**Background**

We supply programmable teaching kits to a large school-equipment catalogue, which reopens prices every year. Its customers already own BBC micro:bit controllers. They want a small two-wheel robot buggy that carries the controller, for pupils of 11 and over to program in class. Pupils will handle it roughly, and teachers have no time for repairs.

**Goals**

- Follow a black line 15 mm wide, detect a wall 0.5 m ahead, and make coloured light and sound.
- Draw with a felt pen of up to 9 mm barrel. When the buggy turns on the spot, the drawn corner may miss by 5 mm at most.
- Travel at about 0.3 m/s on a level desk and reach that speed within 0.5 s, with a 50 g pen or tool carried in the middle.
- Pupils fit the controller and change the cells by hand, without tools.
- Factory cost below £11, without controller and cells.

**Constraints**

- Volume: 20,000 a year.
- It must fit a storage compartment 130 x 100 x 80 mm with everything fitted except the pen.
- Mass: 300 g at most with cells and controller, without the pen.
- Controller: a card 51.6 wide, 42 high and 1.6 mm thick, with 40 edge contacts at 1.27 mm pitch. A pupil may push it home with 50 N while the buggy stands on a desk.
- Supply: AA alkaline cells (at most 14.5 x 50.5 mm), 6 V nominal, with a switch that a pupil can reach.
- No loose leads that a pupil can pull off.
- Pupils will hold a driven wheel still. Nothing may be damaged by it.
- Indoor use. EU RoHS applies.

We have an electronics assembly line, a toolroom and a small machine shop. Regular suppliers cover circuit boards, plastics and rubber moulding, presswork, turned parts, die casting, extrusion, sheet metal, springs, fasteners, motors and cable sets.

## Design

**What the brief asks of the structure and the drive**

Two load cases govern.

- *Driving.* At the limits the buggy weighs 0.30 kg, plus a 0.05 kg pen. I take 1 m/s², which reaches 0.3 m/s in 0.3 s. Acceleration needs 0.35 N, rear drag about 0.15 N and the pen about 0.2 N (friction 0.4). Each wheel needs 0.70 x 0.0335 / 2 = 0.012 N m.
- *A hand on the controller.* 50 N down is 25 N a wheel.

**One board or a chassis with wires**

| Choice | Taken | Rejected, and why |
|---|---|---|
| Frame | The circuit board itself | A moulded tray needs its own tool and about 16 leads to motors, cells and sensors. Pupils can pull those, and each costs labour |
| Motors | Fore and aft, one beside each wheel | End to end across the buggy, two 36 mm motors take 72 of the 83 mm between the rims at the 100 mm limit. The 11 mm left can't hold two gearboxes and a pen |
| Cells | Two pairs end to end under the board | Four abreast behind the pen move the mass centre from 8 to about 18 mm behind the axle. The rear support then carries 29% of the weight instead of 13% |
| Rear support | The holders' rear ends slide on the floor, on runners | A ball castor fits between the holders and keeps the buggy level, but it is one more bought part and fixing |

The board is 118 x 80 x 1.6 mm. Its length follows from the 109 mm battery holders, a tab at each end and solder lands beyond. Its sides are cut in for the wheels.

**Wheel size and the lean**

Below the axle come half a gearbox (11.25), the board (1.6) and the cells (16.1): 28.95 mm. A 55 mm tyre would put the cells on the floor. The 67 mm tyre leaves 4.55 mm when level, and at 90 rpm it gives π x 0.067 x 1.5 = 0.32 m/s.

With no castor the buggy leans back until its tail touches. On the cells it would lean 4.7 degrees and wear their jackets; the cans beneath are live, and a metal surface could short them and burn a pupil. So the holders' end walls reach 2 mm past the cells as runners. They hold the lean to 2.4 degrees and the rear cells 2.2 mm off the floor.

The pen hole, 10.5 mm, lies on the axle line. The lean carries the tip of a pen held square to the board 33.5 x tan 2.4° = 1.4 mm ahead of the turning point. A brass sleeve, soldered into the hole, keeps the pen square. It needs no mould and belongs to no circuit.

**From 4,320 to 90 rpm in a box 22.5 mm high**

A size 130 brushed motor is the cheap choice. The ratio is 32/8 x 36/12 x 32/16 x 32/16 = 48. A crown gear turns the drive through the right angle. The three spur meshes each total 48 teeth at module 0.5, so all sit 12 mm apart and pass back and forth between one pin and one axle.

| Each wheel | Needed | Available (motor torque assumed) |
|---|---|---|
| Running | 0.012 N m | 1 mN m x 48 x 2/3 = 0.03 N m |
| Held | – | 2.5 mN m x 48 x 2/3 = 0.08 N m |

At stall the last mesh carries 0.08 / 0.008 = 10 N, about 10 / (2.4 x 0.5 x 0.33) = 25 MPa at the tooth root. Acetal yields near 65 MPa and moist nylon near 45. Acetal and nylon gears alternate, so no gear meshes with its own material.

The wheel stands 11.5 mm outside the lid's bearing. With 13.6 mm between bearings, 25 N becomes 46 N on the lid and 21 N on the case. A plastic shaft 2 mm thick is too weak inboard, so a hardened steel axle of that size is pressed into the output gear. It sees 21 x 10 / 0.785 = 270 MPa.

**Holding the drives without screws or leads**

Each gearbox hooks a tab into a soldered nose plate. Two more plates flank the motor. Their windows catch its raised brush carriers, and each carries one motor pole down to the board. The terminals are soldered last, so they carry current and no load.

Under 25 N at the wheel, the gearbox tries to roll about its inner lower edge. Holding it down by the nose tab alone takes 25 x 29.2 / 7.45 = 98 N. The tab then sees 98 x 1.1 / 10.4 = 10 MPa and the 10 mm solder fillet 98 / (10 x 2.8) = 3.5 MPa. The board sees 50 x 6.2 / 19.4 = 16 MPa across the nose slots. From wheel to wheel it sees 25 x 40.5 / 15.1 = 67 MPa, even if only the 35.5 mm beside the pen hole carry the bending.

**Pieces, materials and processes**

At 20,000 buggies a year the moulds pay. The plates come from a circuit-board panel, so they need no tool.

| Piece | Material | Process | What it asks of the shape |
|---|---|---|---|
| Main and line board | FR4 | etched, routed | round-ended slots, longer than the tongues |
| Motor plates, nose plates, end tabs | FR4 | etched, routed | relief at the shoulders |
| Wheel | ABS | injection moulded | two slides for the tyre groove |
| Tyre | natural rubber | compression moulded | parts at its middle |
| Gearbox case and lid | ABS | injection moulded | 1 degree draft, cored bosses |
| Pinion, first and output gear | acetal | injection moulded | sunk gates on the two larger gears |
| Crown and second gear | PA6 | injection moulded | all teeth drawn one way |
| Battery holder | PP | injection moulded | floor windows under the barbs, rounded runners on the end walls |
| Pen sleeve | brass C260 | cut from tube, flanged, tinned | a bend that clears the hole's edge |
| Contact tag | brass C260 | stamped, tinned | flat, no bends |
| Contact rivet | brass C260 | headed, nickel plated | one length for both ends |

Bought: motors, dowels, screws, battery springs, sockets, headers, ultrasonic ranger and electronic parts.

**Current paths in place of cables**

There is no loose cable. Four cells feed the board through soldered tags, a resettable fuse, a reverse guard and a transistor worked by the tail switch. The bridge gives 1 A a channel against 0.8 A at stall. A resettable fuse in each motor line holds 0.35 A and trips at 0.7 A. The ranger and the line board plug in. The two line sensors are 20 mm apart and straddle the 15 mm line.

**Assembly and service**

1. Stack the output, second and first gears in each lid, lay in the motor, then the crown gear, press on the case and drive two screws. Slip on the motor plates.
2. Reflow the board with its sockets. Put the pen sleeve up from below and solder it round on the deck. Solder the nose plates from behind, where the deck is still bare.
3. Hook in each drive, lower its tail, then solder the plates and last the terminals.
4. Offer up the holders from below and solder their pins, then the end tabs.
5. Plug in the line board and the ranger. Push on the wheels, clip in the cells and plug in the controller.

Wheels, cells, controller and sensors come off by hand. A drive has to be unsoldered.

**Check against the brief**

Not yet in the model below: motor fuses that trip sooner and a reducing sleeve for thin pens. They hold up its release.

| Target | Verdict |
|---|---|
| 130 x 100 x 80 mm | Met: 118 x 89.5 x 70, leaning |
| 300 g | To be tested: about 255 g estimated |
| 0.3 m/s within 0.5 s, 50 g carried | To be tested: 0.32 m/s and 2.5 times the torque, on assumed motor figures |
| Line following | To be tested: the line board's underside is 9.4 mm above the floor, far for reflective sensors. If they can't see the line, a taller header must lower the board |
| Wall at 0.5 m | To be tested: the lean lifts the beam 21 mm over that distance |
| Light and sound | To be tested: four LEDs and a sounder; the 5 V rail sags to about 4.5 V on low cells |
| 9 mm pen, 5 mm corner | Pen fits. Corner to be tested: the lean costs 1.4 mm, and a 1.6 mm board alone wouldn't hold a pen upright. A 9 mm barrel could tilt 20° in the hole (9 / cos 20° + 1.6 x tan 20° = 10.2 mm), which would put the tip 21 x tan 20° = 8 mm off. The sleeve, 40 mm long and 9.3 mm inside, holds the tip to 0.3 x (1/2 + 21/40) = 0.3 mm, 1.7 mm with the lean. A 7 mm barrel strays 2.3 x 1.025 = 2.4 mm, 3.8 mm with the lean; one under 9.3 - 3.6 / 1.025 = 5.8 mm misses and needs the reducing sleeve. Wheels of unequal speed also shift the turning point: what is left of the 5 mm allows them to differ by 2 x 3.3 / 40.5 = 16% with a 9 mm barrel and 2 x 1.2 / 40.5 = 6% with a 7 mm one |
| Controller and cells by hand | Met: plugged and clipped, with a finger gap of about 21 mm at each cell |
| 50 N on the controller | Met by the stresses above: ABS yields near 40 MPa, the solder shears near 30, FR4 breaks above 300 and the hardened axle yields above 1,000. Met too by 46 / 4 = 12 MPa of shear in the gearbox's two 1.6 mm pegs if they take all of the lid's load; ABS bears about 23. The nose dips until the front runners touch, with the line board still clear. They then take about 20 N, which bends the board the other way: (20 x 33.8 - 50 x 6.2) / 19.4 = 19 MPa |
| AA cells, 6 V, switch | Met: four in series, switch at the tail. The holder is 14.7 mm wide at the cells' middle, and two cells of 50.5 mm leave the spring 2.5 mm |
| No loose leads | Met: the boards carry all wiring |
| Rough handling, no repairs | Not shown: falls from a desk have to be tested before release. A failed drive can't be changed in class; whether the whole buggy is then swapped has to be asked of the buyer |
| Held wheel | Missed: a held motor draws up to 0.8 A, barely above its fuse's 0.7 A trip, and less on low cells: 0.8 x 4.8 / 6 = 0.64 A, or at part speed, so it may go on heating. Both motor fuses must trip at a current that a held motor can bear for good, and still hold the running current; both currents have to be measured |
| RoHS | Lead-free solder chosen; supplier declarations to be collected |
| £11 | Not costed. Served by the board as frame, plates from the panel, the brushed motor and no castor |

These weak spots stay open:

- The lean brings the mass centre to about 7.5 mm behind the axle, 23.5 mm up. The buggy tips forward if it brakes harder than about 9.81 x 7.5 / 23.5 = 3 m/s², so the software must slow it more gently.
- Without encoders, drift has to be trimmed in software.
- Each buggy needs 27 hand-soldered joints, four of them on the line board.

design.py (build123d, millimetres) builds the pieces and their assembly, and ends with product, the parts list, where each made piece names the folder of its shop programs. Its other words: bodies: what moves as one, the first standing still; joins: how the copies of a body hold; joints: a tree, each at 0 in the pose drawn; flexible: thin and springy; couples: gears, screws, belts and cables; rolls: how it runs on the floor; cables: drawn only; order: each copy with the way it comes from, and how far; show: about six seconds of the product at work; set: formed after fitting; along: threaded on before the wire is fixed; yearly: how many are made in a year; spec: the ratings, loads, sizes and flows of such a product; drives: what moves each axis; tools: tool points with their payload. Part 1 of 2:

FILE: design.py
"""Two-wheel classroom buggy for the BBC micro:bit. A circuit board is its frame and all its wiring.

The chassis is laid out level: nose toward -y, the robot's left toward +x, the origin on the floor under
the axle. It then leans back about the axle until the battery holders' runners meet the floor.
"""
import math
from functools import cache

from build123d import *


UP = (Align.CENTER, Align.CENTER, Align.MIN)
DOWN = (Align.CENTER, Align.CENTER, Align.MAX)
SIDES = (1, -1)  # left, right
DRAFT, PIN_DRAFT = 1, 0.6

# Wheel and tyre
TYRE_D, TYRE_CORD, TYRE_GRIP, TRACK = 67, 4.8, 0.5, 81
WHEEL_W, RIM_W, RIM_D, RIM_BORE, GROOVE_FLARE = 11.75, 8.5, 63, 54, 15
SPOKES, SPOKE_T, SPOKE_SUNK, SPOKE_TIP_W, SPOKE_CROTCH, SPOKE_BLEND, SPOKE_EDGE = 5, 4.4, 1, 5.6, 7.6, 1.5, 0.8
HUB_D, HUB_BLEND, HUB_HOLE, HUB_TIGHT, HUB_RIB_PITCH = 10.5, 1.2, 2.2, 0.03, 2.4  # the round centres the wheel, crush ribs on the flats hold it
DIMPLES, DIMPLE_D, DIMPLE_PCD, DIMPLE_DEPTH = 6, 2.2, 11, 0.8
SPOKE_ANGLE = {1: 81, -1: 81}  # first spoke, up from the rearward horizontal
AXLE_Z = TYRE_D / 2
SPOKE_MID = RIM_W / 2 - SPOKE_SUNK - SPOKE_T / 2
HUB_END = RIM_W / 2 - WHEEL_W
GROOVE_LIP = 2.7  # half the groove's mouth

# Gearbox: x runs from the axle to the motor, z along the axle; the halves meet at z = 0
DRIVE_X = 20
BOX_NOSE, BOX_TAIL, BOX_H, BOX_W, BOX_NOSE_R, BOX_WALL = -11, 26, 22.5, 18.8, 4, 1.2
NECK_END, NECK_D, NECK_W = 38, 22.2, 17.2
BULKHEAD_X, MOTOR_X, MOTOR_PLAY = 25, 26.4, 0.1
MOUNT_X, MOUNT_PITCH, MOUNT_D, MOUNT_BOSS = 20.2, 17.5, 3, 5.2
SCREW_X, SCREW_PITCH, SCREW_D, SCREW_L, SCREW_BOSS = 23, 10.6, 2.2, 16, 4.2
SCREW_PILOT, SCREW_CLEAR, SCREW_POCKET, SCREW_SEAT = 1.7, 2.4, 4.5, 7.5
PEG_X, PEG_PITCH, PEG_D, PEG_H, PEG_POST = -8.6, 17.7, 1.6, 2, 3.4
RELIEF_X, RELIEF_PITCH, RELIEF_D, RELIEF_DEPTH = 24, 17.6, 2.2, 6  # cores out the rear corners
NOSE_TAB_L, NOSE_TAB_W, NOSE_TAB_T, NOSE_TAB_HOLE = 4.2, 5, 2.5, 2
LUG_X, LUG_L, LUG_W, LUG_H, LUG_POST = 30.8, 3, 5, 2.2, 1.4
STUD_D, STUD_H, COLLAR_D, COLLAR_H = 4.4, 1.6, 8, 0.6
PIN_D, PIN_L, PIN_TIGHT, PIN_BOSS = 2, 18, 0.02, 4.6  # the gear pin is lightly pressed into blind holes of both halves
AXLE_L, AXLE_TIGHT = 24, 0.03  # the steel axle turns with the output gear and runs in a blind hole of the case
PIN_ROOM, PIN_FLOOR = 0.6, 0.9  # the case's blind holes run on past pin and axle, for the dowels' length tolerance, and keep this floor
RUN_PLAY, BORE_PLAY, SLIP = 0.2, 0.12, 0.15  # on the diameter: output bearing, gears on their pins, pegs and seats
CRUSH, CRUSH_D, CRUSH_L = 0.1, 0.6, 3  # crush ribs: how far each stands into what it grips, its size and length
RIB_T, RIB_H, NECK_RIB_PITCH = 1.1, 3, 9
SHAFT_D, SHAFT_FLATS, SHAFT_PROUD, FLATS_Z = 5.4, 3.7, 9, 10.4
SHAFT_HOLE = 1.5
ROOM_Z = BOX_W / 2 - BOX_WALL
SHAFT_END = BOX_W / 2 + SHAFT_PROUD
HUB_FLOOR = DRIVE_X + SHAFT_END - TRACK / 2  # the wheel stops on the end of the shaft

# Gear train, 48 to 1: teeth, profile shift and the faces' heights in the gearbox
MODULE, PRESSURE_ANGLE, THINNING, END_PLAY = 0.5, 20, 0.05, 0.1
PINION_TEETH, PINION_SHIFT, PINION_X, PINION_L, PINION_BORE = 8, 0.4, 18, 4.5, 1.98
CROWN_TEETH, CROWN_D, CROWN_BORE, CROWN_TIP_W, CROWN_ROOT_W = 32, 17.8, 15.6, 0.38, 1.08
CROWN_Z, CROWN_ROOT_Z, CROWN_TIP_Z, CROWN_PLAY = -4, -2.75, -1.75, 0.05  # the mesh presses the crown onto its boss and a pad under its rim
STAGES = ((12, 36, 0.3), (16, 32, 0.15), (16, 32, 0.15))  # driver, driven, the driver's shift
FIRST_Z, FIRST_W, SECOND_Z, SECOND_W, OUTPUT_Z, OUTPUT_W = -1.3, 2.5, 3.1, 1.9, 5.4, 2.4
FIRST_GATE_R, OUTPUT_GATE_R, GATE_WELL_D, GATE_WELL_DEPTH = 3.5, 5.6, 2.2, 0.6  # the gates lie sunk and outside the thrust faces, clear of the teeth that pass them
IDLER_X = MODULE * (STAGES[0][0] + STAGES[0][1]) / 2
TRAIN_TOP = OUTPUT_Z + OUTPUT_W
PIN_Z = PIN_FLOOR + PIN_ROOM - BOX_W / 2  # where pin and axle end in the case
AXLE_END = PIN_Z + AXLE_L
RATIO = CROWN_TEETH / PINION_TEETH * math.prod(driven / driver for driver, driven, _ in STAGES)

# Size 130 motor: the shaft points along +z from the front face
MOTOR_D, MOTOR_FLATS, CAN_L, CAN_WALL, CAP_L = 20, 15, 20, 0.5, 4.5
MOTOR_BOSS_D, MOTOR_BOSS_H, TAIL_BOSS_D, TAIL_BOSS_H, MOTOR_SHAFT_L = 6, 1.6, 10, 2.5, 9
BUSH_D, ROTOR_D, STACK_Z, STACK_L, COMMUTATOR_D = 4.6, 12.8, -14.5, 10, 3.5
KNURL_D, KNURL_RIDGES, KNURL_L = 2.2, 8, 3  # straight knurl on the shaft's end
BRUSH_T, BRUSH_W, BRUSH_Z, BRUSH_REACH = 0.2, 1.9, -23, 6.5
CARRIER_W, CARRIER_L, CARRIER_Z, CARRIER_PROUD = 9.4, 5.9, -21.3, 1.2  # the brush carriers stand out of the flats
TERMINAL_T, TERMINAL_DROP, TERMINAL_REACH = 0.3, 6, 10.4
SCALLOP_R, SCALLOP_DEPTH = 2.4, 1.7
MOTOR_L = CAN_L + CAP_L
MOTOR_RPM = 4320  # under load

# Main board
PCB_T, SLOT_W, SLOT_RUN = 1.6, 1.9, 1.8  # the slots are plated; their round ends make them SLOT_RUN longer than the tongues
BOARD_NOSE, BOARD_TAIL, BOARD_W, BOARD_R = -51, 67, 80, 12
WAIST_L, WAIST_W, LEDGE_L, LEDGE_W = 68, 66.4, 46, 71
PEN_D, EYE_D, EYE_Y = 10.5, 4.3, 56
SLEEVE_BORE, SLEEVE_T, SLEEVE_L, SLEEVE_FLANGE_D, SLEEVE_BEND = 9.3, 0.4, 40, 13, 0.4  # the pen hole is plated, but joined to no track
SWITCH_BAY_W, SWITCH_BAY_DEPTH = 13.5, 1.5
BITES, BITE_D, BITE_PITCH, BITE_DEPTH, TAIL_BITES_X = 4, 1, 1.1, 0.2, 10.3  # marks where the board is broken out of its panel
DECK = AXLE_Z - BOX_H / 2
BELLY = DECK - PCB_T

# Soldered plates
PLATE_L, PLATE_H, PLATE_R, PLATE_Y, TONGUE_L, TONGUE_H = 16.5, 19.5, 3, 48.5, 8, 1.5
CARRIER_PLAY = 0.1  # the windows hold the motor by its brush carriers: down, fore and aft
WINDOW_L, WINDOW_H, WINDOW_Y = CARRIER_L + CARRIER_PLAY, CARRIER_W + CARRIER_PLAY, MOTOR_X - CARRIER_Z
TERMINAL_SLOT_L, TERMINAL_SLOT_W, TERMINAL_Y = 2.6, 1, MOTOR_X - BRUSH_Z  # plated
NOSE_PLATE_L, NOSE_PLATE_H, NOSE_TONGUE_L, NOSE_PLAY = 15, 18.5, 11, 0.3
TAB_HEAD_L, TAB_HEAD_H, TAB_L, TAB_DROP = 13, 2.5, 10, 10.4
FILLET_L, NOSE_FILLET_L, FILLET_LEG = 7, 10, 2
PLATE_OFFSET = (MOTOR_FLATS + PCB_T) / 2 + MOTOR_PLAY
NOSE_PLATE_Y = BOX_NOSE - PCB_T / 2 - NOSE_PLAY

# Battery holder: x along it, z away from the board
HOLDER_X, HOLDER_L, HOLDER_W, HOLDER_H, HOLDER_R = 20, 109, 17.2, 13.5, 5
HOLDER_FLOOR, HOLDER_END, HOLDER_DRAFT, TROUGH_W, TROUGH_R, LOW_WALL = 1.8, 1.6, 0.6, 14.54, 2.5, 5.5
CLIP_H, GAP_X, GAP_L, NOTCH_L = 10.6, 22, 21, 2
BARB_MOUTH, BARB_H, BARB_L, BARBS_X, BLADE_Y = 12.7, 13.2, 4.6, (-46, -6, 6, 46), 5.3
CRADLE_T, CRADLE_H, CRADLE_PLAY, CRADLES_X = 1.4, 6.8, 0.2, (3, 9, 43)  # ribs beside the barbs tie the clips to the floor
RECESS_D, RECESS_Z, RECESS_DEPTH, WIRE_HOLE, WIRE_PITCH, WIRE_Z = 8.4, 8.2, 0.6, 2.6, 10.6, 3.3
SIDE_HOLE, SIDE_HOLE_X, SIDE_HOLE_Z, FLOOR_HOLE, FLOOR_HOLES_X, FLOOR_HOLE_Y = 2, 49.5, 6.4, 2.4, (21.5, 28.5), -2.8
SIGN_X, SIGN_D, SIGN_LINE, SIGN_DEPTH = 48, 5, 0.5, 0.2
RUNNER_H, RUNNER_W, RUNNER_R = 18.1, 10, 0.6  # the end walls reach 2 mm past the cells
CELL_D, CELL_L, CELL_PIP, CELL_EDGE = 14.3, 50.3, 1.2, 0.5  # IEC R6 (AA)
TAG_T, TAG_D, TAG_LEG, TAG_PIN, TAG_PROUD, TAG_HOLE, TAG_CORNER = 0.3, 7.6, 1.6, 0.9, 0.8, 1.2, 0.15
RIVET_D, RIVET_BORE, RIVET_HEAD_D, RIVET_HEAD_H, RIVET_HEAD_R = 2.6, 1.8, 4.8, 1.1, 0.6
PETALS, PETAL_W, PETAL_T, PETAL_REACH = 4, 1.7, 0.35, 2.6
SPRING_WIRE, SPRING_BASE_D, SPRING_TIP_D, SPRING_FREE, SPRING_COILS = 0.6, 10, 6.2, 12, 3  # 0.9 N/mm: 6 to 8.4 N over all cell lengths
PLUS_PAD = SPRING_WIRE  # behind the plus tag: one rivet suits both ends, and the cells lie in the holder's middle
HOLDER_Y = (BOARD_NOSE + BOARD_TAIL) / 2
CELL_Z = HOLDER_FLOOR + CELL_D / 2
BAY_Y, BAY_Z = TROUGH_W / 2 + CELL_Z * math.tan(math.radians(HOLDER_DRAFT)), CELL_Z + 0.3  # the bay at its widest
LIP_Z = CELL_Z + math.sqrt(CELL_D ** 2 - BARB_MOUTH ** 2) / 2 + 0.05  # the barbs' lips lie on the cell
WALL_X = HOLDER_L / 2 - HOLDER_END  # inside of an end wall
SEAT_X = {1: WALL_X - PLUS_PAD, -1: WALL_X}  # where the plus and the minus tag lie
PLUS_X = SEAT_X[1] - TAG_T - RIVET_HEAD_H
SPRING_FITTED = PLUS_X - 2 * CELL_L + SEAT_X[-1] - TAG_T
RIVET_HOLE = RIVET_D + 0.1
TAG_SHOULDER, TAG_LENGTH = CELL_Z, CELL_Z + PCB_T + TAG_PROUD
RIVET_GRIP = SPRING_WIRE + TAG_T + HOLDER_END - RECESS_DEPTH

# Controller (BBC micro:bit edge: 40 places at 1.27) and its socket
CARD_Y, CARD_W, CARD_H, CARD_R, CARD_SEAT = -18.3, 51.6, 42, 3, 4.3
EDGE_PLACES, EDGE_PITCH, RING_D, RING_Z, RINGS_X = 40, 1.27, 4, 7, (-21.6, -11.4, 0, 11.4, 21.6)
MATRIX, MATRIX_PITCH, MATRIX_Z, BUTTON_X, BUTTON_Z, BUTTON_W, BUTTON_H = 5, 4, 20, 20.2, 20.8, 6.2, 3.3
LEG_PITCH, LEG_L, DOT_X, USB_LEGS = 4.6, 1.3, 24.2, ((3.6, 39.9), (2.4, 37.3))
SOCKET_L, SOCKET_W, SOCKET_H, SOCKET_LIFT, FOOT_REACH = 56.6, 5.8, 10, 0.25, 3.7
PANEL_X, PANEL_Z, PANEL_W, PANEL_DEPTH = 21.7, 5, 7, 0.2
SOCKET_PEG_PITCH, SOCKET_PEG_D, SOCKET_PEG_L, SOCKET_PEG_HOLE = 53.6, 1.5, 1.4, 1.6

# Ranger (HC-SR04), line board and their 2.54 mm headers
PITCH, POST, HEADER_H, RECEPTACLE_H = 2.54, 0.64, 2.5, 8.5
RANGER_Y, RANGER_Z, RANGER_L, RANGER_H, RANGER_SOCKET_Y = -37.6, 43, 45, 20, -31
RANGER_HOLE, RANGER_HOLE_INSET = 1.8, 1.8
RANGER_CAN_D, RANGER_CAN_L, RANGER_CAN_PITCH, RANGER_MOUTH, RANGER_PINS_Z = 16, 12, 26, 12.8, -8.2
LINE_SOCKET_Y, LINE_L, LINE_W, LINE_HEEL, LINE_NOSE_R = -27.5, 25, 10.8, 2.2, 4
SENSOR_PITCH, SENSOR_Y, HEADER_HOLE, HEADER_RING = 20, -31, 1, 1.8

# The lean at which the rear runners of both holders meet the floor
SKID_Y = HOLDER_Y + HOLDER_L / 2 - RUNNER_R
SKID_DROP = AXLE_Z - BELLY + RUNNER_H
LEAN = math.degrees(math.asin(AXLE_Z / math.hypot(SKID_Y, SKID_DROP)) - math.atan2(SKID_DROP, SKID_Y))


def polar(radius, degrees):
    return radius * math.cos(math.radians(degrees)), radius * math.sin(math.radians(degrees))


def slope(height, degrees=DRAFT):
    return height * math.tan(math.radians(degrees))


def both(x, y):
    return (x, y), (x, -y)


def cored_hole(diameter, depth):
    """A hole up from the current places, as a core pin leaves it: this wide at its far end and drafted."""
    Cone(diameter / 2 + slope(depth, PIN_DRAFT), diameter / 2, depth, align=UP, mode=Mode.SUBTRACT)


def bore_for_pin(depth, play=BORE_PLAY):
    Cylinder((PIN_D + play) / 2, depth, align=UP, mode=Mode.SUBTRACT)
    Cone((PIN_D + play) / 2 + 0.3, (PIN_D + play) / 2 - 0.1, 0.4, align=UP, mode=Mode.SUBTRACT)


def flatted(diameter, across):
    """A round with two flats square to y."""
    with BuildSketch(mode=Mode.PRIVATE) as section:
        Circle(diameter / 2)
        Rectangle(diameter, across, mode=Mode.INTERSECT)
    return section.sketch


# ---------------------------------------------------------------- wheel

def make_wheel():
    groove_r, cord_r = (TYRE_D - TYRE_CORD) / 2, TYRE_CORD / 2
    dr, dz = polar(cord_r, 90 - GROOVE_FLARE)
    face = SPOKE_MID + SPOKE_T / 2
    with BuildPart() as wheel:
        with BuildSketch(Plane.XY.offset(SPOKE_MID)):
            Circle(RIM_BORE / 2 + 1.4)
        extrude(amount=SPOKE_T / 2, both=True)
        with BuildPart(mode=Mode.PRIVATE) as opening:
            with BuildSketch(Plane.XY.offset(SPOKE_MID)) as sector:
                reach, step = RIM_BORE / 2 + 0.25, 360 / SPOKES
                edge = math.degrees(math.asin(SPOKE_TIP_W / 2 / reach))
                with BuildLine():
                    Polyline(polar(reach, edge), polar(SPOKE_CROTCH, step / 2), polar(reach, step - edge))
                    ThreePointArc(polar(reach, step - edge), polar(reach, step / 2), polar(reach, edge))
                make_face()
                fillet(sector.vertices(), SPOKE_BLEND)
            extrude(amount=SPOKE_T, taper=-2, both=True)
        with PolarLocations(0, SPOKES):
            add(opening.part, mode=Mode.SUBTRACT)
        faces = wheel.faces().sort_by(Axis.Z)
        fillet([e for f in (faces[0], faces[-1]) for w in f.inner_wires() for e in w.edges()], SPOKE_EDGE)
        with BuildSketch(Plane.XZ) as rim:
            with BuildLine():
                flange = [(groove_r - dr, dz), (RIM_D / 2, GROOVE_LIP), (RIM_D / 2 - 0.1, RIM_W / 2), (RIM_BORE / 2 + 0.15, RIM_W / 2)]
                Polyline(*flange, (RIM_BORE / 2, SPOKE_MID), *[(r, -z) for r, z in flange[::-1]])
                ThreePointArc((groove_r - dr, -dz), (groove_r - cord_r, 0), (groove_r - dr, dz))
            make_face()
            corners = rim.vertices().filter_by(lambda v: abs(v.Y) > RIM_W / 2 - 0.01).group_by(Axis.X)
            fillet(corners[0], 1.6)
            fillet(rim.vertices().filter_by(lambda v: abs(v.Y) > RIM_W / 2 - 0.01).group_by(Axis.X)[-1], 1.1)
        revolve(axis=Axis.Z)
        with Locations((0, 0, HUB_END)):
            Cone(HUB_D / 2 - slope(SPOKE_MID - HUB_END), HUB_D / 2, SPOKE_MID - HUB_END, align=UP)
        fillet(wheel.edges(Select.NEW).filter_by(GeomType.CIRCLE), HUB_BLEND)
        chamfer(wheel.edges().sort_by(Axis.Z)[0], 0.5)
        with BuildSketch(Plane.XY.offset(HUB_END)):
            add(flatted(SHAFT_D - HUB_TIGHT, SHAFT_FLATS + SLIP))
        extrude(amount=HUB_FLOOR - HUB_END, mode=Mode.SUBTRACT)
        chamfer(wheel.faces().sort_by(Axis.Z)[0].inner_wires()[0].edges(), 0.4)
        with Locations((0, 0, HUB_FLOOR)), GridLocations(HUB_RIB_PITCH, SHAFT_FLATS + CRUSH_D - 2 * CRUSH, 2, 2):
            Cylinder(CRUSH_D / 2, CRUSH_L, align=DOWN)
        Cylinder(HUB_HOLE / 2, RIM_W * 2, mode=Mode.SUBTRACT)
        with Locations((0, 0, HUB_FLOOR)):  # cores out the hub
            cored_hole(SHAFT_FLATS - 0.4, face - 1.5 - HUB_FLOOR)
        with Locations((0, 0, face)), PolarLocations(DIMPLE_PCD / 2, DIMPLES):
            Cylinder(DIMPLE_D / 2, DIMPLE_DEPTH, align=DOWN, mode=Mode.SUBTRACT)
    return wheel.part


def make_tyre():
    """Its bore is 1 mm smaller than the groove, so that it grips; drawn unstretched, at its running diameter"""
    cord = TYRE_CORD + TYRE_GRIP
    with BuildPart() as tyre:
        Torus((TYRE_D - cord) / 2, cord / 2)
    return tyre.part


# ---------------------------------------------------------------- gearbox

def box_body(inset=0.0):
    """The outside of one gearbox half, standing on its seam."""
    with BuildPart(mode=Mode.PRIVATE) as body:
        with BuildSketch() as plan:
            with Locations(((BOX_NOSE + BOX_TAIL) / 2, 0)):
                Rectangle(BOX_TAIL - BOX_NOSE - 2 * inset, BOX_H - 2 * inset)
            fillet(plan.vertices().group_by(Axis.X)[0], BOX_NOSE_R - inset)
        extrude(amount=BOX_W / 2 - inset, taper=DRAFT)
        if not inset:
            fillet(body.edges().group_by(Axis.Z)[-1].filter_by(lambda e: e.center().X < BOX_TAIL - 1), 0.7)
    return body.part


def barrel(diameter, across, start, end):
    """Half of a flatted round along x; its ends both lean inward with the draft."""
    with BuildPart(mode=Mode.PRIVATE) as body:
        with BuildSketch(Plane.YZ.offset(start - 1)):
            add(flatted(diameter, across))
        extrude(amount=end - start + 2)
        with BuildSketch(Plane.XZ):
            Polygon((start, 0), (end, 0), (end - slope(across), across), (start + slope(across), across), align=None)
        extrude(amount=diameter, both=True, mode=Mode.INTERSECT)
    return body.part


@cache
def gearbox_half():
    """What case and lid have in common: gear room, motor neck, bosses and the lug for a motor strap.
    The screws draw the halves shut on the motor's boss, and on its flats through crush ribs."""
    flat = NECK_W / 2
    with BuildPart(mode=Mode.PRIVATE) as half:
        add(box_body())
        add(barrel(NECK_D, NECK_W, BULKHEAD_X, NECK_END))
        with BuildSketch() as room:
            with Locations(((BOX_NOSE + BOX_WALL + BULKHEAD_X) / 2, 0)):
                Rectangle(BULKHEAD_X - BOX_NOSE - BOX_WALL, BOX_H - 2 * BOX_WALL)
            for way in SIDES:
                with Locations((PEG_X - BOX_WALL, way * (PEG_PITCH / 2 + BOX_WALL))):
                    RectangleRounded(PEG_POST + 2 * BOX_WALL, PEG_POST + 2 * BOX_WALL, PEG_POST / 2, mode=Mode.SUBTRACT)
                x, y = MOUNT_X - MOUNT_BOSS / 2, (SCREW_PITCH - SCREW_BOSS) / 2
                corner = [(x, BOX_H), (x, MOUNT_PITCH / 2 - 1), (SCREW_X - 1, y), (BOX_TAIL, y), (BOX_TAIL, BOX_H)]
                Polygon(*[(u, way * v) for u, v in corner[::way]], align=None, mode=Mode.SUBTRACT)
        extrude(amount=ROOM_Z, taper=DRAFT, mode=Mode.SUBTRACT)
        add(barrel(MOTOR_D + MOTOR_PLAY, MOTOR_FLATS + MOTOR_PLAY, MOTOR_X - 0.1, NECK_END + 1), mode=Mode.SUBTRACT)
        with Locations(Plane.YZ.offset((BULKHEAD_X + MOTOR_X) / 2)):
            Cylinder(MOTOR_BOSS_D / 2, MOTOR_X - BULKHEAD_X + 0.5, mode=Mode.SUBTRACT)
        with BuildSketch(Plane.YZ.offset(MOTOR_X + 2)):
            with Locations((0, (MOTOR_FLATS + CRUSH_D - MOTOR_PLAY) / 2)), GridLocations(NECK_RIB_PITCH, 0, 2, 1):
                Circle(CRUSH_D / 2)
        extrude(amount=NECK_END - MOTOR_X - 3)
        with Locations(*both(MOUNT_X, MOUNT_PITCH / 2)):
            cored_hole(MOUNT_D, BOX_W / 2)
        with Locations(*both(RELIEF_X, RELIEF_PITCH / 2)):
            cored_hole(RELIEF_D, RELIEF_DEPTH)
        with Locations((LUG_X + LUG_L / 2, 0, flat)):
            Box(LUG_L, LUG_W, LUG_H, align=UP)
        add(lug_window(), mode=Mode.SUBTRACT)
    return half.part


def lug_window():
    """The window in the neck through which the mould forms the underside of the lug's hook."""
    with BuildPart(mode=Mode.PRIVATE) as window:
        with Locations((LUG_X + (LUG_L - LUG_POST) / 2, 0, NECK_W / 2 + LUG_H - 1)):
            Box(LUG_L - LUG_POST, LUG_W, LUG_H + 0.5, align=DOWN)
    return window.part


def make_gearbox_case():
    """The inner half. It carries the axle's inner bearing, one end of the gear pin, the pegs and the nose tab."""
    with BuildPart() as case:
        add(gearbox_half())
        with Locations((0, 0, ROOM_Z + BOX_WALL / 2)):  # ribs take the wheel's moment from the pins' bosses into the walls
            with Locations((0, 0), (IDLER_X, 0)):
                Box(RIB_T, BOX_H - BOX_WALL, RIB_H + BOX_WALL / 2, align=DOWN)
            with Locations((BOX_NOSE + BOX_WALL / 2, 0)):
                Box(IDLER_X - BOX_NOSE - BOX_WALL / 2, RIB_T, RIB_H + BOX_WALL / 2, align=(Align.MIN, Align.CENTER, Align.MAX))
        axle_top, pin_top = END_PLAY - FIRST_Z, CROWN_PLAY - CROWN_Z
        for x, top, play in ((0, axle_top, BORE_PLAY), (IDLER_X, pin_top, -PIN_TIGHT)):
            with Locations((x, 0, top)):
                Cone(PIN_BOSS / 2, PIN_BOSS / 2 + slope(ROOM_Z - top), ROOM_Z - top, align=UP)
                bore_for_pin(BOX_W / 2 - PIN_FLOOR - top, play)
        with BuildSketch(Plane.XY.offset(pin_top)):  # the pad that backs the crown's rim under the pinion
            with Locations((IDLER_X + CROWN_BORE / 2 - 1, 0)):
                Rectangle(BULKHEAD_X - IDLER_X - CROWN_BORE / 2 + 1.2, RIB_T, align=(Align.MIN, Align.CENTER))
        extrude(amount=ROOM_Z - pin_top, taper=-DRAFT)
        with Locations(*both(SCREW_X, SCREW_PITCH / 2)):
            cored_hole(SCREW_PILOT - 0.1, BOX_W / 2)
            Cone(SCREW_CLEAR / 2, SCREW_PILOT / 2, 0.4, align=UP, mode=Mode.SUBTRACT)
        with Locations(*both(PEG_X, PEG_PITCH / 2)):
            Cylinder(PEG_D / 2, PEG_H, align=DOWN)
        chamfer(case.edges().group_by(Axis.Z)[0], 0.3)
        with BuildSketch() as tab:
            with Locations((BOX_NOSE - NOSE_TAB_L, 0)):
                Rectangle(NOSE_TAB_L + BOX_WALL / 2, NOSE_TAB_W, align=(Align.MIN, Align.CENTER))
            fillet(tab.vertices().group_by(Axis.X)[0], 0.8)
            with Locations((BOX_NOSE - NOSE_TAB_L / 2, 0)):
                Circle(NOSE_TAB_HOLE / 2, mode=Mode.SUBTRACT)
        extrude(amount=NOSE_TAB_T)
    return case.part


def make_gearbox_lid():
    """The outer half. It carries the shaft's outer bearing and the screw heads."""
    thrust = TRAIN_TOP + END_PLAY
    with BuildPart() as lid:
        add(gearbox_half())
        with Locations((0, 0, thrust)):
            Cylinder(COLLAR_D / 2, BOX_W / 2 + COLLAR_H - thrust, align=UP)
            Cylinder((SHAFT_D + RUN_PLAY) / 2, BOX_W, align=UP, mode=Mode.SUBTRACT)
            Cone(SHAFT_D / 2 + 0.4, SHAFT_D / 2, 0.4, align=UP, mode=Mode.SUBTRACT)
        with Locations((IDLER_X, 0, thrust)):
            Cylinder(STUD_D / 2, BOX_W / 2 + STUD_H - thrust, align=UP)
            bore_for_pin(PIN_Z + PIN_L - thrust, -PIN_TIGHT)
        fillet(lid.edges().sort_by(Axis.Z)[-1], 0.4)
        with Locations(*both(SCREW_X, SCREW_PITCH / 2)):
            with Locations((0, 0, SCREW_SEAT - BOX_WALL)):
                Cylinder(SCREW_POCKET / 2 + 0.7, ROOM_Z - SCREW_SEAT + BOX_WALL, align=UP)
            cored_hole(SCREW_CLEAR, SCREW_SEAT)
            with Locations((0, 0, SCREW_SEAT)):
                Cylinder(SCREW_POCKET / 2, BOX_W, align=UP, mode=Mode.SUBTRACT)
        with Locations(*both(PEG_X, PEG_PITCH / 2)):
            cored_hole(PEG_D + SLIP - 0.1, ROOM_Z - 1)
    return lid.part


def involute(teeth, shift, addendum=1.0):
    """A spur gear's outline, with one tooth on +x."""
    angle = math.radians(PRESSURE_ANGLE)
    pitch_r = MODULE * teeth / 2
    base_r, tip_r, root_r = pitch_r * math.cos(angle), pitch_r + MODULE * (addendum + shift), pitch_r - MODULE * (1.2 - shift)
    thickness = MODULE * (math.pi / 2 + 2 * shift * math.tan(angle)) - THINNING

    def half_angle(r):
        roll = math.acos(min(base_r / r, 1))
        return math.degrees(thickness / 2 / pitch_r + math.tan(angle) - angle - math.tan(roll) + roll)

    start_r = max(base_r, root_r)
    flank = (start_r, 0.6 * start_r + 0.4 * tip_r, tip_r)
    step, foot = 360 / teeth, half_angle(root_r)
    with BuildSketch(mode=Mode.PRIVATE) as outline:
        with BuildLine():
            for at in (k * step for k in range(teeth)):
                for way in SIDES:
                    ThreePointArc(*[polar(r, at + way * half_angle(r)) for r in flank])
                    if root_r < base_r:
                        Line(polar(root_r, at + way * foot), polar(base_r, at + way * foot))
                Line(polar(tip_r, at - half_angle(tip_r)), polar(tip_r, at + half_angle(tip_r)))
                ThreePointArc(polar(root_r, at + foot), polar(root_r, at + step / 2), polar(root_r, at + step - foot))
        make_face()
    return outline.sketch


def driver(stage):
    return involute(STAGES[stage][0], STAGES[stage][2], 0.9)


def driven(stage):
    return involute(STAGES[stage][1], -STAGES[stage][2])


def make_pinion():
    with BuildPart() as pinion:
        extrude(involute(PINION_TEETH, PINION_SHIFT, 0.9), PINION_L)
        Cylinder(PINION_BORE / 2, PINION_L, align=UP, mode=Mode.SUBTRACT)
    return pinion.part


def make_crown_gear():
    web, tip = CROWN_ROOT_Z - CROWN_Z, CROWN_TIP_Z - CROWN_Z
    height = SECOND_Z - END_PLAY - CROWN_Z
    with BuildPart(mode=Mode.PRIVATE) as tooth:
        with BuildSketch(Plane.YZ.offset(CROWN_BORE / 2)):
            Polygon((-CROWN_ROOT_W / 2, web), (CROWN_ROOT_W / 2, web), (CROWN_TIP_W / 2, tip), (-CROWN_TIP_W / 2, tip), align=None)
        extrude(amount=(CROWN_D - CROWN_BORE) / 2 - 0.05)
    with BuildPart() as crown:
        Cylinder(CROWN_D / 2, web, align=UP)
        with PolarLocations(0, CROWN_TEETH):
            add(tooth.part)
        extrude(driver(0), FIRST_Z + FIRST_W + 0.3 - CROWN_Z)
        Cylinder(PIN_BOSS / 2, height, align=UP)
        bore_for_pin(height)
    return crown.part


def compound_gear(stage, width, height):
    with BuildPart() as gear:
        extrude(driven(stage), width)
        extrude(driver(stage + 1), height)
        bore_for_pin(height)
    return gear.part


def gate_well(radius):
    """The well in a gear's flat face, on whose floor it is gated"""
    with BuildPart(mode=Mode.PRIVATE) as well:
        with Locations((radius, 0)):
            Cone(GATE_WELL_D / 2, GATE_WELL_D / 2 - slope(GATE_WELL_DEPTH, 15), GATE_WELL_DEPTH, align=UP)
    return well.part


def make_first_gear():
    with BuildPart() as gear:
        add(compound_gear(0, FIRST_W, OUTPUT_Z - END_PLAY - FIRST_Z))
        add(gate_well(FIRST_GATE_R), mode=Mode.SUBTRACT)
    return gear.part


def make_second_gear():
    return compound_gear(1, SECOND_W, TRAIN_TOP - SECOND_Z)


def make_output_gear():
    end = SHAFT_END - OUTPUT_Z
    with BuildPart() as gear:
        extrude(driven(2), OUTPUT_W)
        Cylinder(SHAFT_D / 2, FLATS_Z - OUTPUT_Z, align=UP)
        extrude(flatted(SHAFT_D, SHAFT_FLATS), end)
        chamfer(gear.edges().group_by(Axis.Z)[-1], 0.4)
        bore_for_pin(AXLE_END - OUTPUT_Z, -AXLE_TIGHT)  # the axle is shut in between the step to the smaller hole and the case's floor
        Cylinder(SHAFT_HOLE / 2, end, align=UP, mode=Mode.SUBTRACT)
        add(gate_well(OUTPUT_GATE_R), mode=Mode.SUBTRACT)
    return gear.part


def dowel(length):
    with BuildPart() as pin:
        Cylinder(PIN_D / 2, length, align=UP)
        chamfer(pin.edges().filter_by(GeomType.CIRCLE), 0.2)
    return pin.part


def make_gear_pin():
    return dowel(PIN_L)


def make_output_axle():
    return dowel(AXLE_L)


def make_case_screw():
    """Drawn without its thread, which grips 6.5 mm of the case's boss"""
    with BuildPart() as screw:
        with BuildSketch(Plane.XZ):
            Polygon((0, -SCREW_L), (0.2, -SCREW_L), (SCREW_D / 2, 1.8 - SCREW_L), (SCREW_D / 2, 0), (2.1, 0), (2.1, 1), (1.4, 1.8), (0, 1.8), align=None)
        revolve(axis=Axis.Z)
        with Locations((0, 0, 1.8)), PolarLocations(0, 2, angular_range=180):
            Box(2.2, 0.5, 1, align=DOWN, mode=Mode.SUBTRACT)
    return screw.part


# ---------------------------------------------------------------- motor (bought)

TERMINALS = [Location((0, 0, BRUSH_Z), (turn, 0, 0)) for turn in (0, 180)]


def brush_slits():
    with BuildPart(mode=Mode.PRIVATE) as slits:
        with PolarLocations(0, 2):
            add(make_motor_brush())
        with Locations(*TERMINALS):
            add(make_motor_terminal())
    return slits.part


def brush_carriers():
    with BuildPart(mode=Mode.PRIVATE) as carriers:
        with BuildSketch(Plane.XZ.offset(-MOTOR_FLATS / 2)):
            with Locations((0, CARRIER_Z)):
                RectangleRounded(CARRIER_W, CARRIER_L, 0.7)
        extrude(amount=-CARRIER_PROUD)
        chamfer(carriers.edges().group_by(Axis.Y)[-1], 0.3)
        with Locations((0, MOTOR_FLATS / 2 - 0.6, CARRIER_Z - 0.4)):
            Box(CARRIER_W - 1, 1.2, CARRIER_L - 1.1)
        mirror(about=Plane.XZ)
    return carriers.part


def make_motor_can():
    with BuildPart() as can:
        extrude(flatted(MOTOR_D, MOTOR_FLATS), -CAN_L)
        fillet(can.edges().group_by(Axis.Z)[-1], 1)
        Cylinder(MOTOR_BOSS_D / 2, MOTOR_BOSS_H, align=UP)
        with BuildSketch(Plane.XY.offset(-CAN_WALL - 0.2)):
            add(flatted(MOTOR_D - 2 * CAN_WALL, MOTOR_FLATS - 2 * CAN_WALL))
        extrude(amount=-CAN_L, mode=Mode.SUBTRACT)
        Cylinder(BUSH_D / 2, 4 * MOTOR_BOSS_H, mode=Mode.SUBTRACT)
        with Locations(*[(0, y, -CAN_L) for y in (-1.5, 1.5)]):  # notches beside the tabs that hold the cap
            Box(MOTOR_D + 1, 1, 1.5, align=UP, mode=Mode.SUBTRACT)
        add(brush_carriers(), mode=Mode.SUBTRACT)
    return can.part


def make_motor_cap():
    with BuildPart() as cap:
        with BuildSketch(Plane.XY.offset(-MOTOR_L)):
            add(flatted(MOTOR_D, MOTOR_FLATS))
        extrude(amount=CAP_L)
        fillet(cap.edges().group_by(Axis.Z)[0], 0.8)
        with Locations((0, 0, -MOTOR_L)):
            Cylinder(TAIL_BOSS_D / 2, TAIL_BOSS_H, align=DOWN)
            Cylinder(BUSH_D / 2, 4 * TAIL_BOSS_H, mode=Mode.SUBTRACT)
            with GridLocations(MOTOR_D + 2 * (SCALLOP_R - SCALLOP_DEPTH), 0, 2, 1):
                Cylinder(SCALLOP_R, CAP_L, align=UP, mode=Mode.SUBTRACT)
            with Locations(*both(CARRIER_W / 2 - 0.5, MOTOR_FLATS / 2)):  # the terminals stand free in these pockets
                Box(MOTOR_D, 2.4, MOTOR_L + BRUSH_Z + BRUSH_W, align=(Align.MIN, Align.CENTER, Align.MIN), mode=Mode.SUBTRACT)
        with BuildSketch(Plane.XY.offset(BRUSH_Z)):
            add(flatted(MOTOR_D - 5, MOTOR_FLATS - 4))
        extrude(amount=CAP_L, mode=Mode.SUBTRACT)
        add(brush_carriers(), mode=Mode.SUBTRACT)
        add(brush_slits(), mode=Mode.SUBTRACT)
    return cap.part


def make_motor_brush_carriers():
    with BuildPart() as carriers:
        add(brush_carriers())
        add(brush_slits(), mode=Mode.SUBTRACT)
    return carriers.part


def make_motor_brush():
    """A leaf that hangs from its terminal strip and lies on the commutator."""
    with BuildPart(mode=Mode.PRIVATE) as brush:
        with Locations((COMMUTATOR_D / 2, -1, BRUSH_Z)):
            Box(BRUSH_T, BRUSH_REACH + 1, BRUSH_W, align=(Align.MIN, Align.MIN, Align.CENTER))
    return brush.part


def make_motor_terminal():
    """A strip that leaves the end of the brush carrier and is bent up, square to the flat."""
    with BuildPart(mode=Mode.PRIVATE) as terminal:
        with BuildSketch():
            with BuildLine():
                level = BRUSH_REACH + TERMINAL_T / 2
                FilletPolyline((-COMMUTATOR_D / 2 - 0.5, level), (TERMINAL_DROP, level), (TERMINAL_DROP, TERMINAL_REACH), radius=0.45)
            trace(line_width=TERMINAL_T)
        extrude(amount=BRUSH_W / 2, both=True)
    return terminal.part


def make_motor_bush():
    with BuildPart() as bush:
        Cylinder(BUSH_D / 2, MOTOR_BOSS_H, align=UP)
        Cylinder(PIN_D / 2 + 0.02, MOTOR_BOSS_H, align=UP, mode=Mode.SUBTRACT)
    return bush.part


def make_motor_magnet():
    with BuildPart() as magnet:
        with BuildSketch(Plane.XZ):
            with Locations((ROTOR_D / 2 + 0.4, STACK_Z - 1.5)):
                Rectangle((MOTOR_D - ROTOR_D) / 2 - CAN_WALL - 0.4, STACK_L + 3, align=Align.MIN)
        revolve(axis=Axis.Z, revolution_arc=90)
    return magnet.part


def make_motor_armature():
    """The shaft with its three-pole stack and the thrust washer behind the front bush."""
    with BuildPart() as armature:
        with BuildSketch(Plane.XY.offset(STACK_Z)):
            Circle(ROTOR_D / 2)
            Circle(ROTOR_D / 2 - 1, mode=Mode.SUBTRACT)
            with PolarLocations(ROTOR_D / 2, 3, 60):
                Rectangle(4, 1.6, mode=Mode.SUBTRACT)
            with PolarLocations(3, 3):
                Rectangle(5.4, 1.8)
            Circle(2)
        extrude(amount=STACK_L)
        with Locations((0, 0, MOTOR_SHAFT_L)):
            Cylinder(PIN_D / 2, MOTOR_SHAFT_L + MOTOR_L + TAIL_BOSS_H, align=DOWN)
        chamfer(armature.edges().sort_by(Axis.Z)[-1], 0.3)
        with BuildSketch(Plane.XY.offset(MOTOR_X - PINION_X - (PINION_L + KNURL_L) / 2)):
            with PolarLocations(KNURL_D / 2 - 0.2, KNURL_RIDGES):
                RegularPolygon(0.2, 4)
        extrude(amount=KNURL_L)
        with Locations((0, 0, -END_PLAY)):
            Cylinder(1.8, 1.5, align=DOWN)
    return armature.part


def make_motor_winding():
    """Three coils, their leads and the commutator."""
    with BuildPart() as winding:
        for k in range(3):
            with BuildSketch(Plane(origin=(*polar(2.1, 120 * k), STACK_Z + STACK_L / 2), x_dir=(0, 0, 1), z_dir=(*polar(1, 120 * k), 0))):
                RectangleRounded(STACK_L + 4, 5, 2)
                Rectangle(STACK_L, 1.8, mode=Mode.SUBTRACT)
            extrude(amount=2.6)
        with Locations((0, 0, STACK_Z - 1.6)):
            Cylinder(2.8, 1.5, align=DOWN)
            Cylinder(COMMUTATOR_D / 2, STACK_Z - 1.6 + MOTOR_L + TAIL_BOSS_H - MOTOR_BOSS_H - END_PLAY, align=DOWN)
        Cylinder(PIN_D / 2, 3 * MOTOR_L, mode=Mode.SUBTRACT)
    return winding.part


# ---------------------------------------------------------------- boards

MOTOR_PLATES = [(side * (DRIVE_X + way * PLATE_OFFSET), side * way) for side in SIDES for way in SIDES]  # x, and the way its open face looks
END_TABS = [(side * HOLDER_X, HOLDER_Y + way * (HOLDER_L + PCB_T) / 2, way) for side in SIDES for way in SIDES]
TAG_PINS = [(side * HOLDER_X, HOLDER_Y - side * end * (SEAT_X[end] - TAG_T / 2)) for side in SIDES for end in SIDES]  # each holder's plus, then its minus
HEADER_X = [(k - 1.5) * PITCH for k in range(4)]
EDGE_X = [(k - (EDGE_PLACES - 1) / 2) * EDGE_PITCH for k in range(EDGE_PLACES)]


def make_main_board():
    with BuildPart() as board:
        with BuildSketch() as plan:
            with Locations((0, HOLDER_Y)):
                RectangleRounded(BOARD_W, BOARD_TAIL - BOARD_NOSE, BOARD_R)
            with GridLocations(BOARD_W, 0, 2, 1):
                Rectangle(BOARD_W - WAIST_W, WAIST_L, mode=Mode.SUBTRACT)
            Rectangle(LEDGE_W, LEDGE_L)
            fillet(plan.vertices().filter_by(lambda v: abs(v.Y) < WAIST_L / 2 + 1), 1)
            with Locations((0, BOARD_TAIL)):
                Trapezoid(SWITCH_BAY_W, SWITCH_BAY_DEPTH, 50, rotation=180, align=(Align.CENTER, Align.MIN), mode=Mode.SUBTRACT)
            fillet(plan.vertices().filter_by(lambda v: abs(v.X) < SWITCH_BAY_W and v.Y > EYE_Y), 1)
            beyond = BITE_D / 2 - BITE_DEPTH
            with Locations((0, BOARD_NOSE - beyond), *[(side * TAIL_BITES_X, BOARD_TAIL + beyond) for side in SIDES]), GridLocations(BITE_PITCH, 0, BITES, 1):
                Circle(BITE_D / 2, mode=Mode.SUBTRACT)
            with Locations((0, CARD_Y)), GridLocations(SOCKET_PEG_PITCH, 0, 2, 1):
                Circle(SOCKET_PEG_HOLE / 2, mode=Mode.SUBTRACT)
            Circle(PEN_D / 2, mode=Mode.SUBTRACT)
            with Locations((0, EYE_Y)):
                Circle(EYE_D / 2, mode=Mode.SUBTRACT)
            with Locations(*[(x, PLATE_Y) for x, _ in MOTOR_PLATES]):
                SlotOverall(TONGUE_L + SLOT_RUN, SLOT_W, rotation=90, mode=Mode.SUBTRACT)
            with Locations(*[(side * DRIVE_X, NOSE_PLATE_Y) for side in SIDES]):
                SlotOverall(NOSE_TONGUE_L + SLOT_RUN, SLOT_W, mode=Mode.SUBTRACT)
            with Locations(*[(x, y) for x, y, _ in END_TABS]):
                SlotOverall(TAB_L + SLOT_RUN, SLOT_W, mode=Mode.SUBTRACT)
            with Locations(*TAG_PINS):
                Circle(TAG_HOLE / 2, mode=Mode.SUBTRACT)
        extrude(amount=PCB_T)
    return board.part


def tee(length, height, radius, tongue_l, tongue_h):
    """An upright plate whose shoulders stand on y = 0, with a tongue below them. The router's relief lets the shoulders seat."""
    with BuildSketch(mode=Mode.PRIVATE) as plan:
        Rectangle(length, height, align=(Align.CENTER, Align.MIN))
        fillet(plan.vertices().group_by(Axis.Y)[-1], radius)
        Rectangle(tongue_l, tongue_h, align=(Align.CENTER, Align.MAX))
        chamfer(plan.vertices().group_by(Axis.Y)[0], 0.5)
        with GridLocations(tongue_l + 1, 0, 2, 1):
            Circle(0.5, mode=Mode.SUBTRACT)
    return plan.sketch


def make_motor_plate():
    with BuildPart() as plate:
        with BuildSketch():
            add(tee(PLATE_L, PLATE_H, PLATE_R, TONGUE_L, TONGUE_H))
            with Locations((WINDOW_Y - PLATE_Y, BOX_H / 2)):
                RectangleRounded(WINDOW_L, WINDOW_H, 0.6, mode=Mode.SUBTRACT)
            with Locations((TERMINAL_Y - PLATE_Y, BOX_H / 2 - TERMINAL_DROP)):
                SlotOverall(TERMINAL_SLOT_L, TERMINAL_SLOT_W, mode=Mode.SUBTRACT)
        extrude(amount=PCB_T)
    return plate.part


def make_nose_plate():
    with BuildPart() as plate:
        with BuildSketch():
            add(tee(NOSE_PLATE_L, NOSE_PLATE_H, PLATE_R, NOSE_TONGUE_L, TONGUE_H))
            with Locations((-NOSE_TAB_T / 2, BOX_H / 2)):
                Rectangle(NOSE_TAB_T + NOSE_PLAY, NOSE_TAB_W + NOSE_PLAY, mode=Mode.SUBTRACT)
                with GridLocations(NOSE_TAB_T + NOSE_PLAY - 0.7, NOSE_TAB_W + NOSE_PLAY - 0.7, 2, 2):
                    Circle(0.55, mode=Mode.SUBTRACT)
        extrude(amount=PCB_T)
    return plate.part


def make_end_tab():
    with BuildPart() as tab:
        extrude(tee(TAB_HEAD_L, TAB_HEAD_H, 0.8, TAB_L, TAB_DROP), PCB_T)
    return tab.part


def make_pen_sleeve():
    """A flanged tube that stands up through the pen hole; its flange lies on the board's underside, z = 0."""
    middle = (SLEEVE_BORE + SLEEVE_T) / 2
    with BuildPart() as sleeve:
        with BuildSketch(Plane.XZ):
            with BuildLine():
                FilletPolyline((SLEEVE_FLANGE_D / 2, -SLEEVE_T / 2), (middle, -SLEEVE_T / 2), (middle, SLEEVE_L), radius=SLEEVE_BEND)
            trace(line_width=SLEEVE_T)
        revolve(axis=Axis.Z)
        chamfer(sleeve.edges().group_by(Axis.Z)[-1], 0.1)
    return sleeve.part


def make_line_board():
    """Its origin is the middle of the header; +y is forward, and the sensors are on its +z face."""
    with BuildPart() as board:
        with BuildSketch() as plan:
            with Locations((0, -LINE_HEEL)):
                Rectangle(LINE_L, LINE_W, align=(Align.CENTER, Align.MIN))
            fillet(plan.vertices().group_by(Axis.Y)[-1], LINE_NOSE_R)
            fillet(plan.vertices().group_by(Axis.Y)[0], 2)
            with Locations(*[(x, 0) for x in HEADER_X]):
                Circle(HEADER_HOLE / 2, mode=Mode.SUBTRACT)
        extrude(amount=PCB_T)
    return board.part

def solder_fillet(length):
    """It lies in the corner between the planes y = 0 and z = 0, and runs on down between the tongue and its plated slot."""
    gap, depth = (SLOT_W - PCB_T) / 2, PCB_T / 2
    with BuildPart() as solder:
        with BuildSketch(Plane.YZ):
            with BuildLine():
                Polyline((FILLET_LEG, 0.1), (FILLET_LEG, 0), (gap, 0), (gap, -depth), (0, -depth), (0, FILLET_LEG), (0.1, FILLET_LEG))
                SagittaArc((0.1, FILLET_LEG), (FILLET_LEG, 0.1), -0.15)
            make_face()
        extrude(amount=length / 2, both=True)
    return solder.part


def make_plate_solder():
    return solder_fillet(FILLET_L)


def make_nose_solder():
    return solder_fillet(NOSE_FILLET_L)


def make_sleeve_solder():
    """A ring on the deck, z = 0, that runs on down between the pen sleeve and its plated hole."""
    with BuildPart() as solder:
        Cone(PEN_D / 2 + 0.8, PEN_D / 2, 1, align=UP)
        Cylinder(PEN_D / 2, PCB_T / 2, align=DOWN)
        Cylinder(SLEEVE_BORE / 2 + SLEEVE_T, 3 * PCB_T, mode=Mode.SUBTRACT)
    return solder.part


def make_terminal_solder():
    """It fills the plated slot below z = 0 and rises round the terminal."""
    with BuildPart() as solder:
        with BuildSketch():
            SlotOverall(TERMINAL_SLOT_L, TERMINAL_SLOT_W)
        extrude(amount=-PCB_T)
        with BuildSketch():
            SlotOverall(TERMINAL_SLOT_L + 0.5, TERMINAL_SLOT_W + 0.5)
        extrude(amount=0.8, taper=25)
        Box(BRUSH_W, TERMINAL_T, 3 * PCB_T, mode=Mode.SUBTRACT)
    return solder.part


def make_pin_solder():
    with BuildPart() as solder:
        Cone(1.1, 0.5, TAG_PROUD + 0.3, align=UP)
        Box(TAG_PIN, TAG_T, TAG_PROUD, align=UP, mode=Mode.SUBTRACT)
    return solder.part


def make_header_solder():
    with BuildPart() as solder:
        Cone(HEADER_RING / 2, 0.5, 0.7, align=UP)
        Box(POST, POST, 2, mode=Mode.SUBTRACT)
    return solder.part


# ---------------------------------------------------------------- battery holder

def on_both_walls(section, places, length):
    """A section across one wall of the holder and its mirror image, drawn out with draft at these places along it."""
    foot = length + 2 * slope(HOLDER_H, HOLDER_DRAFT)
    with BuildPart(mode=Mode.PRIVATE) as prisms:
        with BuildSketch(*[Plane.YZ.offset(x) for x in places]):
            add(section)
            mirror(about=Plane.YZ)
        extrude(amount=foot / 2, both=True)
        with BuildSketch(Plane.XZ):
            with Locations(*[(x, 0) for x in places]):
                Trapezoid(foot, HOLDER_H, 90 - HOLDER_DRAFT, align=(Align.CENTER, Align.MIN))
        extrude(amount=HOLDER_W, both=True, mode=Mode.INTERSECT)
    return prisms.part


def barbs():
    """Fingers that carry the clips on round the cell, with a lead-in. The clips curl over at these places only"""
    lip, knee = BARB_MOUTH / 2, CLIP_H - 0.8
    root, bend = [(HOLDER_W / 2 - slope(z, HOLDER_DRAFT), z) for z in (CRADLE_H, knee)]
    with BuildSketch(mode=Mode.PRIVATE) as section:
        with BuildLine():
            back = TangentArc(bend, (lip + 1, BARB_H), tangent=(-slope(1, HOLDER_DRAFT), 1))
            Polyline(back @ 1, (lip + 0.4, BARB_H), (lip, LIP_Z + 0.2), (lip, CRADLE_H), root, bend)
        make_face()
    return on_both_walls(section.sketch, BARBS_X, BARB_L)


def barb_windows():
    """Windows in the floor, through which the mould forms the barbs' undersides"""
    with BuildSketch(mode=Mode.PRIVATE) as section:
        with BuildLine():
            under = TangentArc((BAY_Y, BAY_Z), (BARB_MOUTH / 2, LIP_Z), tangent=(-slope(1, 2), 1))
            Polyline(under @ 1, (BLADE_Y + slope(LIP_Z, 3), LIP_Z), (BLADE_Y, 0), (BAY_Y + slope(BAY_Z, HOLDER_DRAFT), 0), under @ 0)
        make_face()
    return on_both_walls(section.sketch, BARBS_X, BARB_L)


def cradles():
    with BuildSketch(mode=Mode.PRIVATE) as section:
        Rectangle(BAY_Y + 0.3, CRADLE_H, align=Align.MIN)
        with Locations((0, CELL_Z)):
            Circle(CELL_D / 2 + CRADLE_PLAY, mode=Mode.SUBTRACT)
    return on_both_walls(section.sketch, [way * x for way in SIDES for x in CRADLES_X], CRADLE_T)


def make_battery_holder():
    """For two AA cells end to end; the plus contact is at +x."""
    half_w, half_l = HOLDER_W / 2, HOLDER_L / 2
    lean = slope(HOLDER_H, HOLDER_DRAFT)
    with BuildPart() as holder:
        with BuildSketch(Plane.YZ) as section:
            Polygon((-half_w, 0), (half_w, 0), (half_w - lean, HOLDER_H), (lean - half_w, HOLDER_H), align=None)
            fillet(section.vertices().group_by(Axis.Y)[-1], HOLDER_R)
        extrude(amount=half_l, both=True)
        fillet(holder.edges().filter_by(lambda e: abs(e.center().X) > half_l - 0.01 and e.center().Z > 1), 0.7)
        with BuildPart(mode=Mode.SUBTRACT):
            with BuildSketch(Plane.YZ) as trough:
                side = [(TROUGH_W / 2, HOLDER_FLOOR), (BAY_Y, BAY_Z), (BAY_Y + slope(CLIP_H - BAY_Z), CLIP_H), (HOLDER_W, CLIP_H), (HOLDER_W, HOLDER_H + 1)]
                Polygon(*side, *[(-y, z) for y, z in side[::-1]], align=None)
                fillet(trough.vertices().group_by(Axis.Y)[0], TROUGH_R)
            extrude(amount=half_l, both=True)
            with BuildSketch(Plane.XZ):
                foot, top = WALL_X - slope(CELL_Z / 2, HOLDER_DRAFT), WALL_X + slope(HOLDER_H + 1 - CELL_Z / 2, HOLDER_DRAFT)
                Polygon((-foot, 0), (foot, 0), (top, HOLDER_H + 1), (-top, HOLDER_H + 1), align=None)
            extrude(amount=HOLDER_W, both=True, mode=Mode.INTERSECT)
        with BuildSketch(Plane.XZ) as gaps:  # finger gaps between the clips
            with Locations(*[(way * GAP_X, LOW_WALL) for way in SIDES]):
                Trapezoid(GAP_L + 2, HOLDER_H, 85, rotation=180, align=(Align.CENTER, Align.MAX))
            fillet(gaps.vertices().group_by(Axis.Y)[0], 2)
        extrude(amount=HOLDER_W, both=True, mode=Mode.SUBTRACT)
        with BuildSketch(Plane.XZ):  # notches that free the end clips from the end walls
            for way in SIDES:
                wall = [(WALL_X + slope(z - CELL_Z / 2, HOLDER_DRAFT), z) for z in (CELL_Z, HOLDER_H)]
                notch = [(WALL_X - NOTCH_L, CELL_Z), *wall, (WALL_X - NOTCH_L - 2, HOLDER_H)]
                Polygon(*[(way * x, z) for x, z in notch[::way]], align=None)
        extrude(amount=HOLDER_W, both=True, mode=Mode.SUBTRACT)
        with BuildSketch(Plane.XZ):  # the pad behind the plus tag
            top = CELL_Z + TAG_D / 2
            Polygon(*[(SEAT_X[1] + slope(z - CELL_Z / 2, HOLDER_DRAFT), z) for z in (top, 0)], (WALL_X + 0.5, 0), (WALL_X + 0.5, top), align=None)
        extrude(amount=TAG_D / 2, both=True)
        add([barbs(), cradles()])
        add(barb_windows(), mode=Mode.SUBTRACT)
        with BuildSketch(Plane.XZ) as runners:  # the end walls run on past the cells and keep them off the floor
            for way in SIDES:
                root, tip = [(WALL_X + 0.1 + slope(z - CELL_Z / 2, HOLDER_DRAFT), z) for z in (CELL_Z, RUNNER_H)]
                runner = [root, (half_l, CELL_Z), (half_l, RUNNER_H), tip]
                Polygon(*[(way * x, z) for x, z in runner[::way]], align=None)
            fillet(runners.vertices().group_by(Axis.Y)[-1], RUNNER_R)
        extrude(amount=RUNNER_W / 2, both=True)
        for way in SIDES:
            end = Plane(origin=(way * half_l, 0, 0), x_dir=(0, way, 0), z_dir=(way, 0, 0))
            with Locations(end):
                with Locations((0, RECESS_Z)):
                    Cylinder(RECESS_D / 2, RECESS_DEPTH, align=DOWN, mode=Mode.SUBTRACT)
                with Locations((0, CELL_Z)):
                    Cylinder(RIVET_HOLE / 2, HOLDER_END + PLUS_PAD + 0.2, align=DOWN, mode=Mode.SUBTRACT)
                with Locations(*[(y * WIRE_PITCH / 2, WIRE_Z) for y in SIDES]):
                    Cylinder(WIRE_HOLE / 2, HOLDER_END + 0.2, align=DOWN, mode=Mode.SUBTRACT)
            with Locations((way * (SEAT_X[way] - 0.6), 0, 0)):  # the tag's way through the floor
                Box(1.2, TAG_LEG + 0.4, HOLDER_FLOOR, align=UP, mode=Mode.SUBTRACT)
            with Locations(Plane.XZ * Pos(way * SIDE_HOLE_X, SIDE_HOLE_Z)):
                Cylinder(SIDE_HOLE / 2, HOLDER_W, mode=Mode.SUBTRACT)
        with BuildSketch(Plane.XY.offset(HOLDER_FLOOR)):  # the plus and minus signs by which the cells go in
            with GridLocations(2 * SIGN_X, 0, 2, 1):
                Circle(SIGN_D / 2)
                Circle(SIGN_D / 2 - SIGN_LINE, mode=Mode.SUBTRACT)
                Rectangle(SIGN_D / 2, SIGN_LINE)
            with Locations((SIGN_X, 0)):
                Rectangle(SIGN_LINE, SIGN_D / 2)
        extrude(amount=-SIGN_DEPTH, mode=Mode.SUBTRACT)
        with Locations(*[(x, FLOOR_HOLE_Y, 0) for x in FLOOR_HOLES_X]):
            Cylinder(FLOOR_HOLE / 2, HOLDER_FLOOR, align=UP, mode=Mode.SUBTRACT)
            with Locations((0, 0, HOLDER_FLOOR)):
                Cone(FLOOR_HOLE / 2, FLOOR_HOLE / 2 + 0.6, 0.6, align=DOWN, mode=Mode.SUBTRACT)
    return holder.part


def make_contact_tag():
    """The eye lies on the cells' axis; the pin points along +y, through the board."""
    with BuildPart() as tag:
        with BuildSketch() as plan:
            Circle(TAG_D / 2)
            Rectangle(TAG_LEG, TAG_SHOULDER, align=(Align.CENTER, Align.MIN))
            Rectangle(TAG_PIN, TAG_LENGTH, align=(Align.CENTER, Align.MIN))
            fillet(plan.vertices().filter_by(lambda v: v.Y > 1), TAG_CORNER)
            Circle(RIVET_HOLE / 2, mode=Mode.SUBTRACT)
        extrude(amount=TAG_T)
    return tag.part


def contact_rivet(length):
    """A semi-tubular rivet with a shank of this length; the head stands on z = 0."""
    with BuildPart(mode=Mode.PRIVATE) as rivet:
        Cylinder(RIVET_HEAD_D / 2, RIVET_HEAD_H, align=UP)
        fillet(rivet.edges().sort_by(Axis.Z)[-1], RIVET_HEAD_R)
        Cylinder(RIVET_D / 2, length, align=DOWN)
        with Locations((0, 0, -RIVET_GRIP / 2)):
            Cylinder(RIVET_BORE / 2, length, align=DOWN, mode=Mode.SUBTRACT)
    return rivet.part


def make_contact_rivet():
    """Its tail is split and spread into petals."""
    with BuildPart() as rivet:
        add(contact_rivet(RIVET_GRIP))
        with BuildSketch(Plane.XY.offset(-RIVET_GRIP)):
            with PolarLocations(0, PETALS):
                RectangleRounded(PETAL_REACH, PETAL_W, 0.4, align=(Align.MIN, Align.CENTER))
            Circle(RIVET_D / 2)
            Circle(RIVET_BORE / 2, mode=Mode.SUBTRACT)
        extrude(amount=-PETAL_T)
    return rivet.part
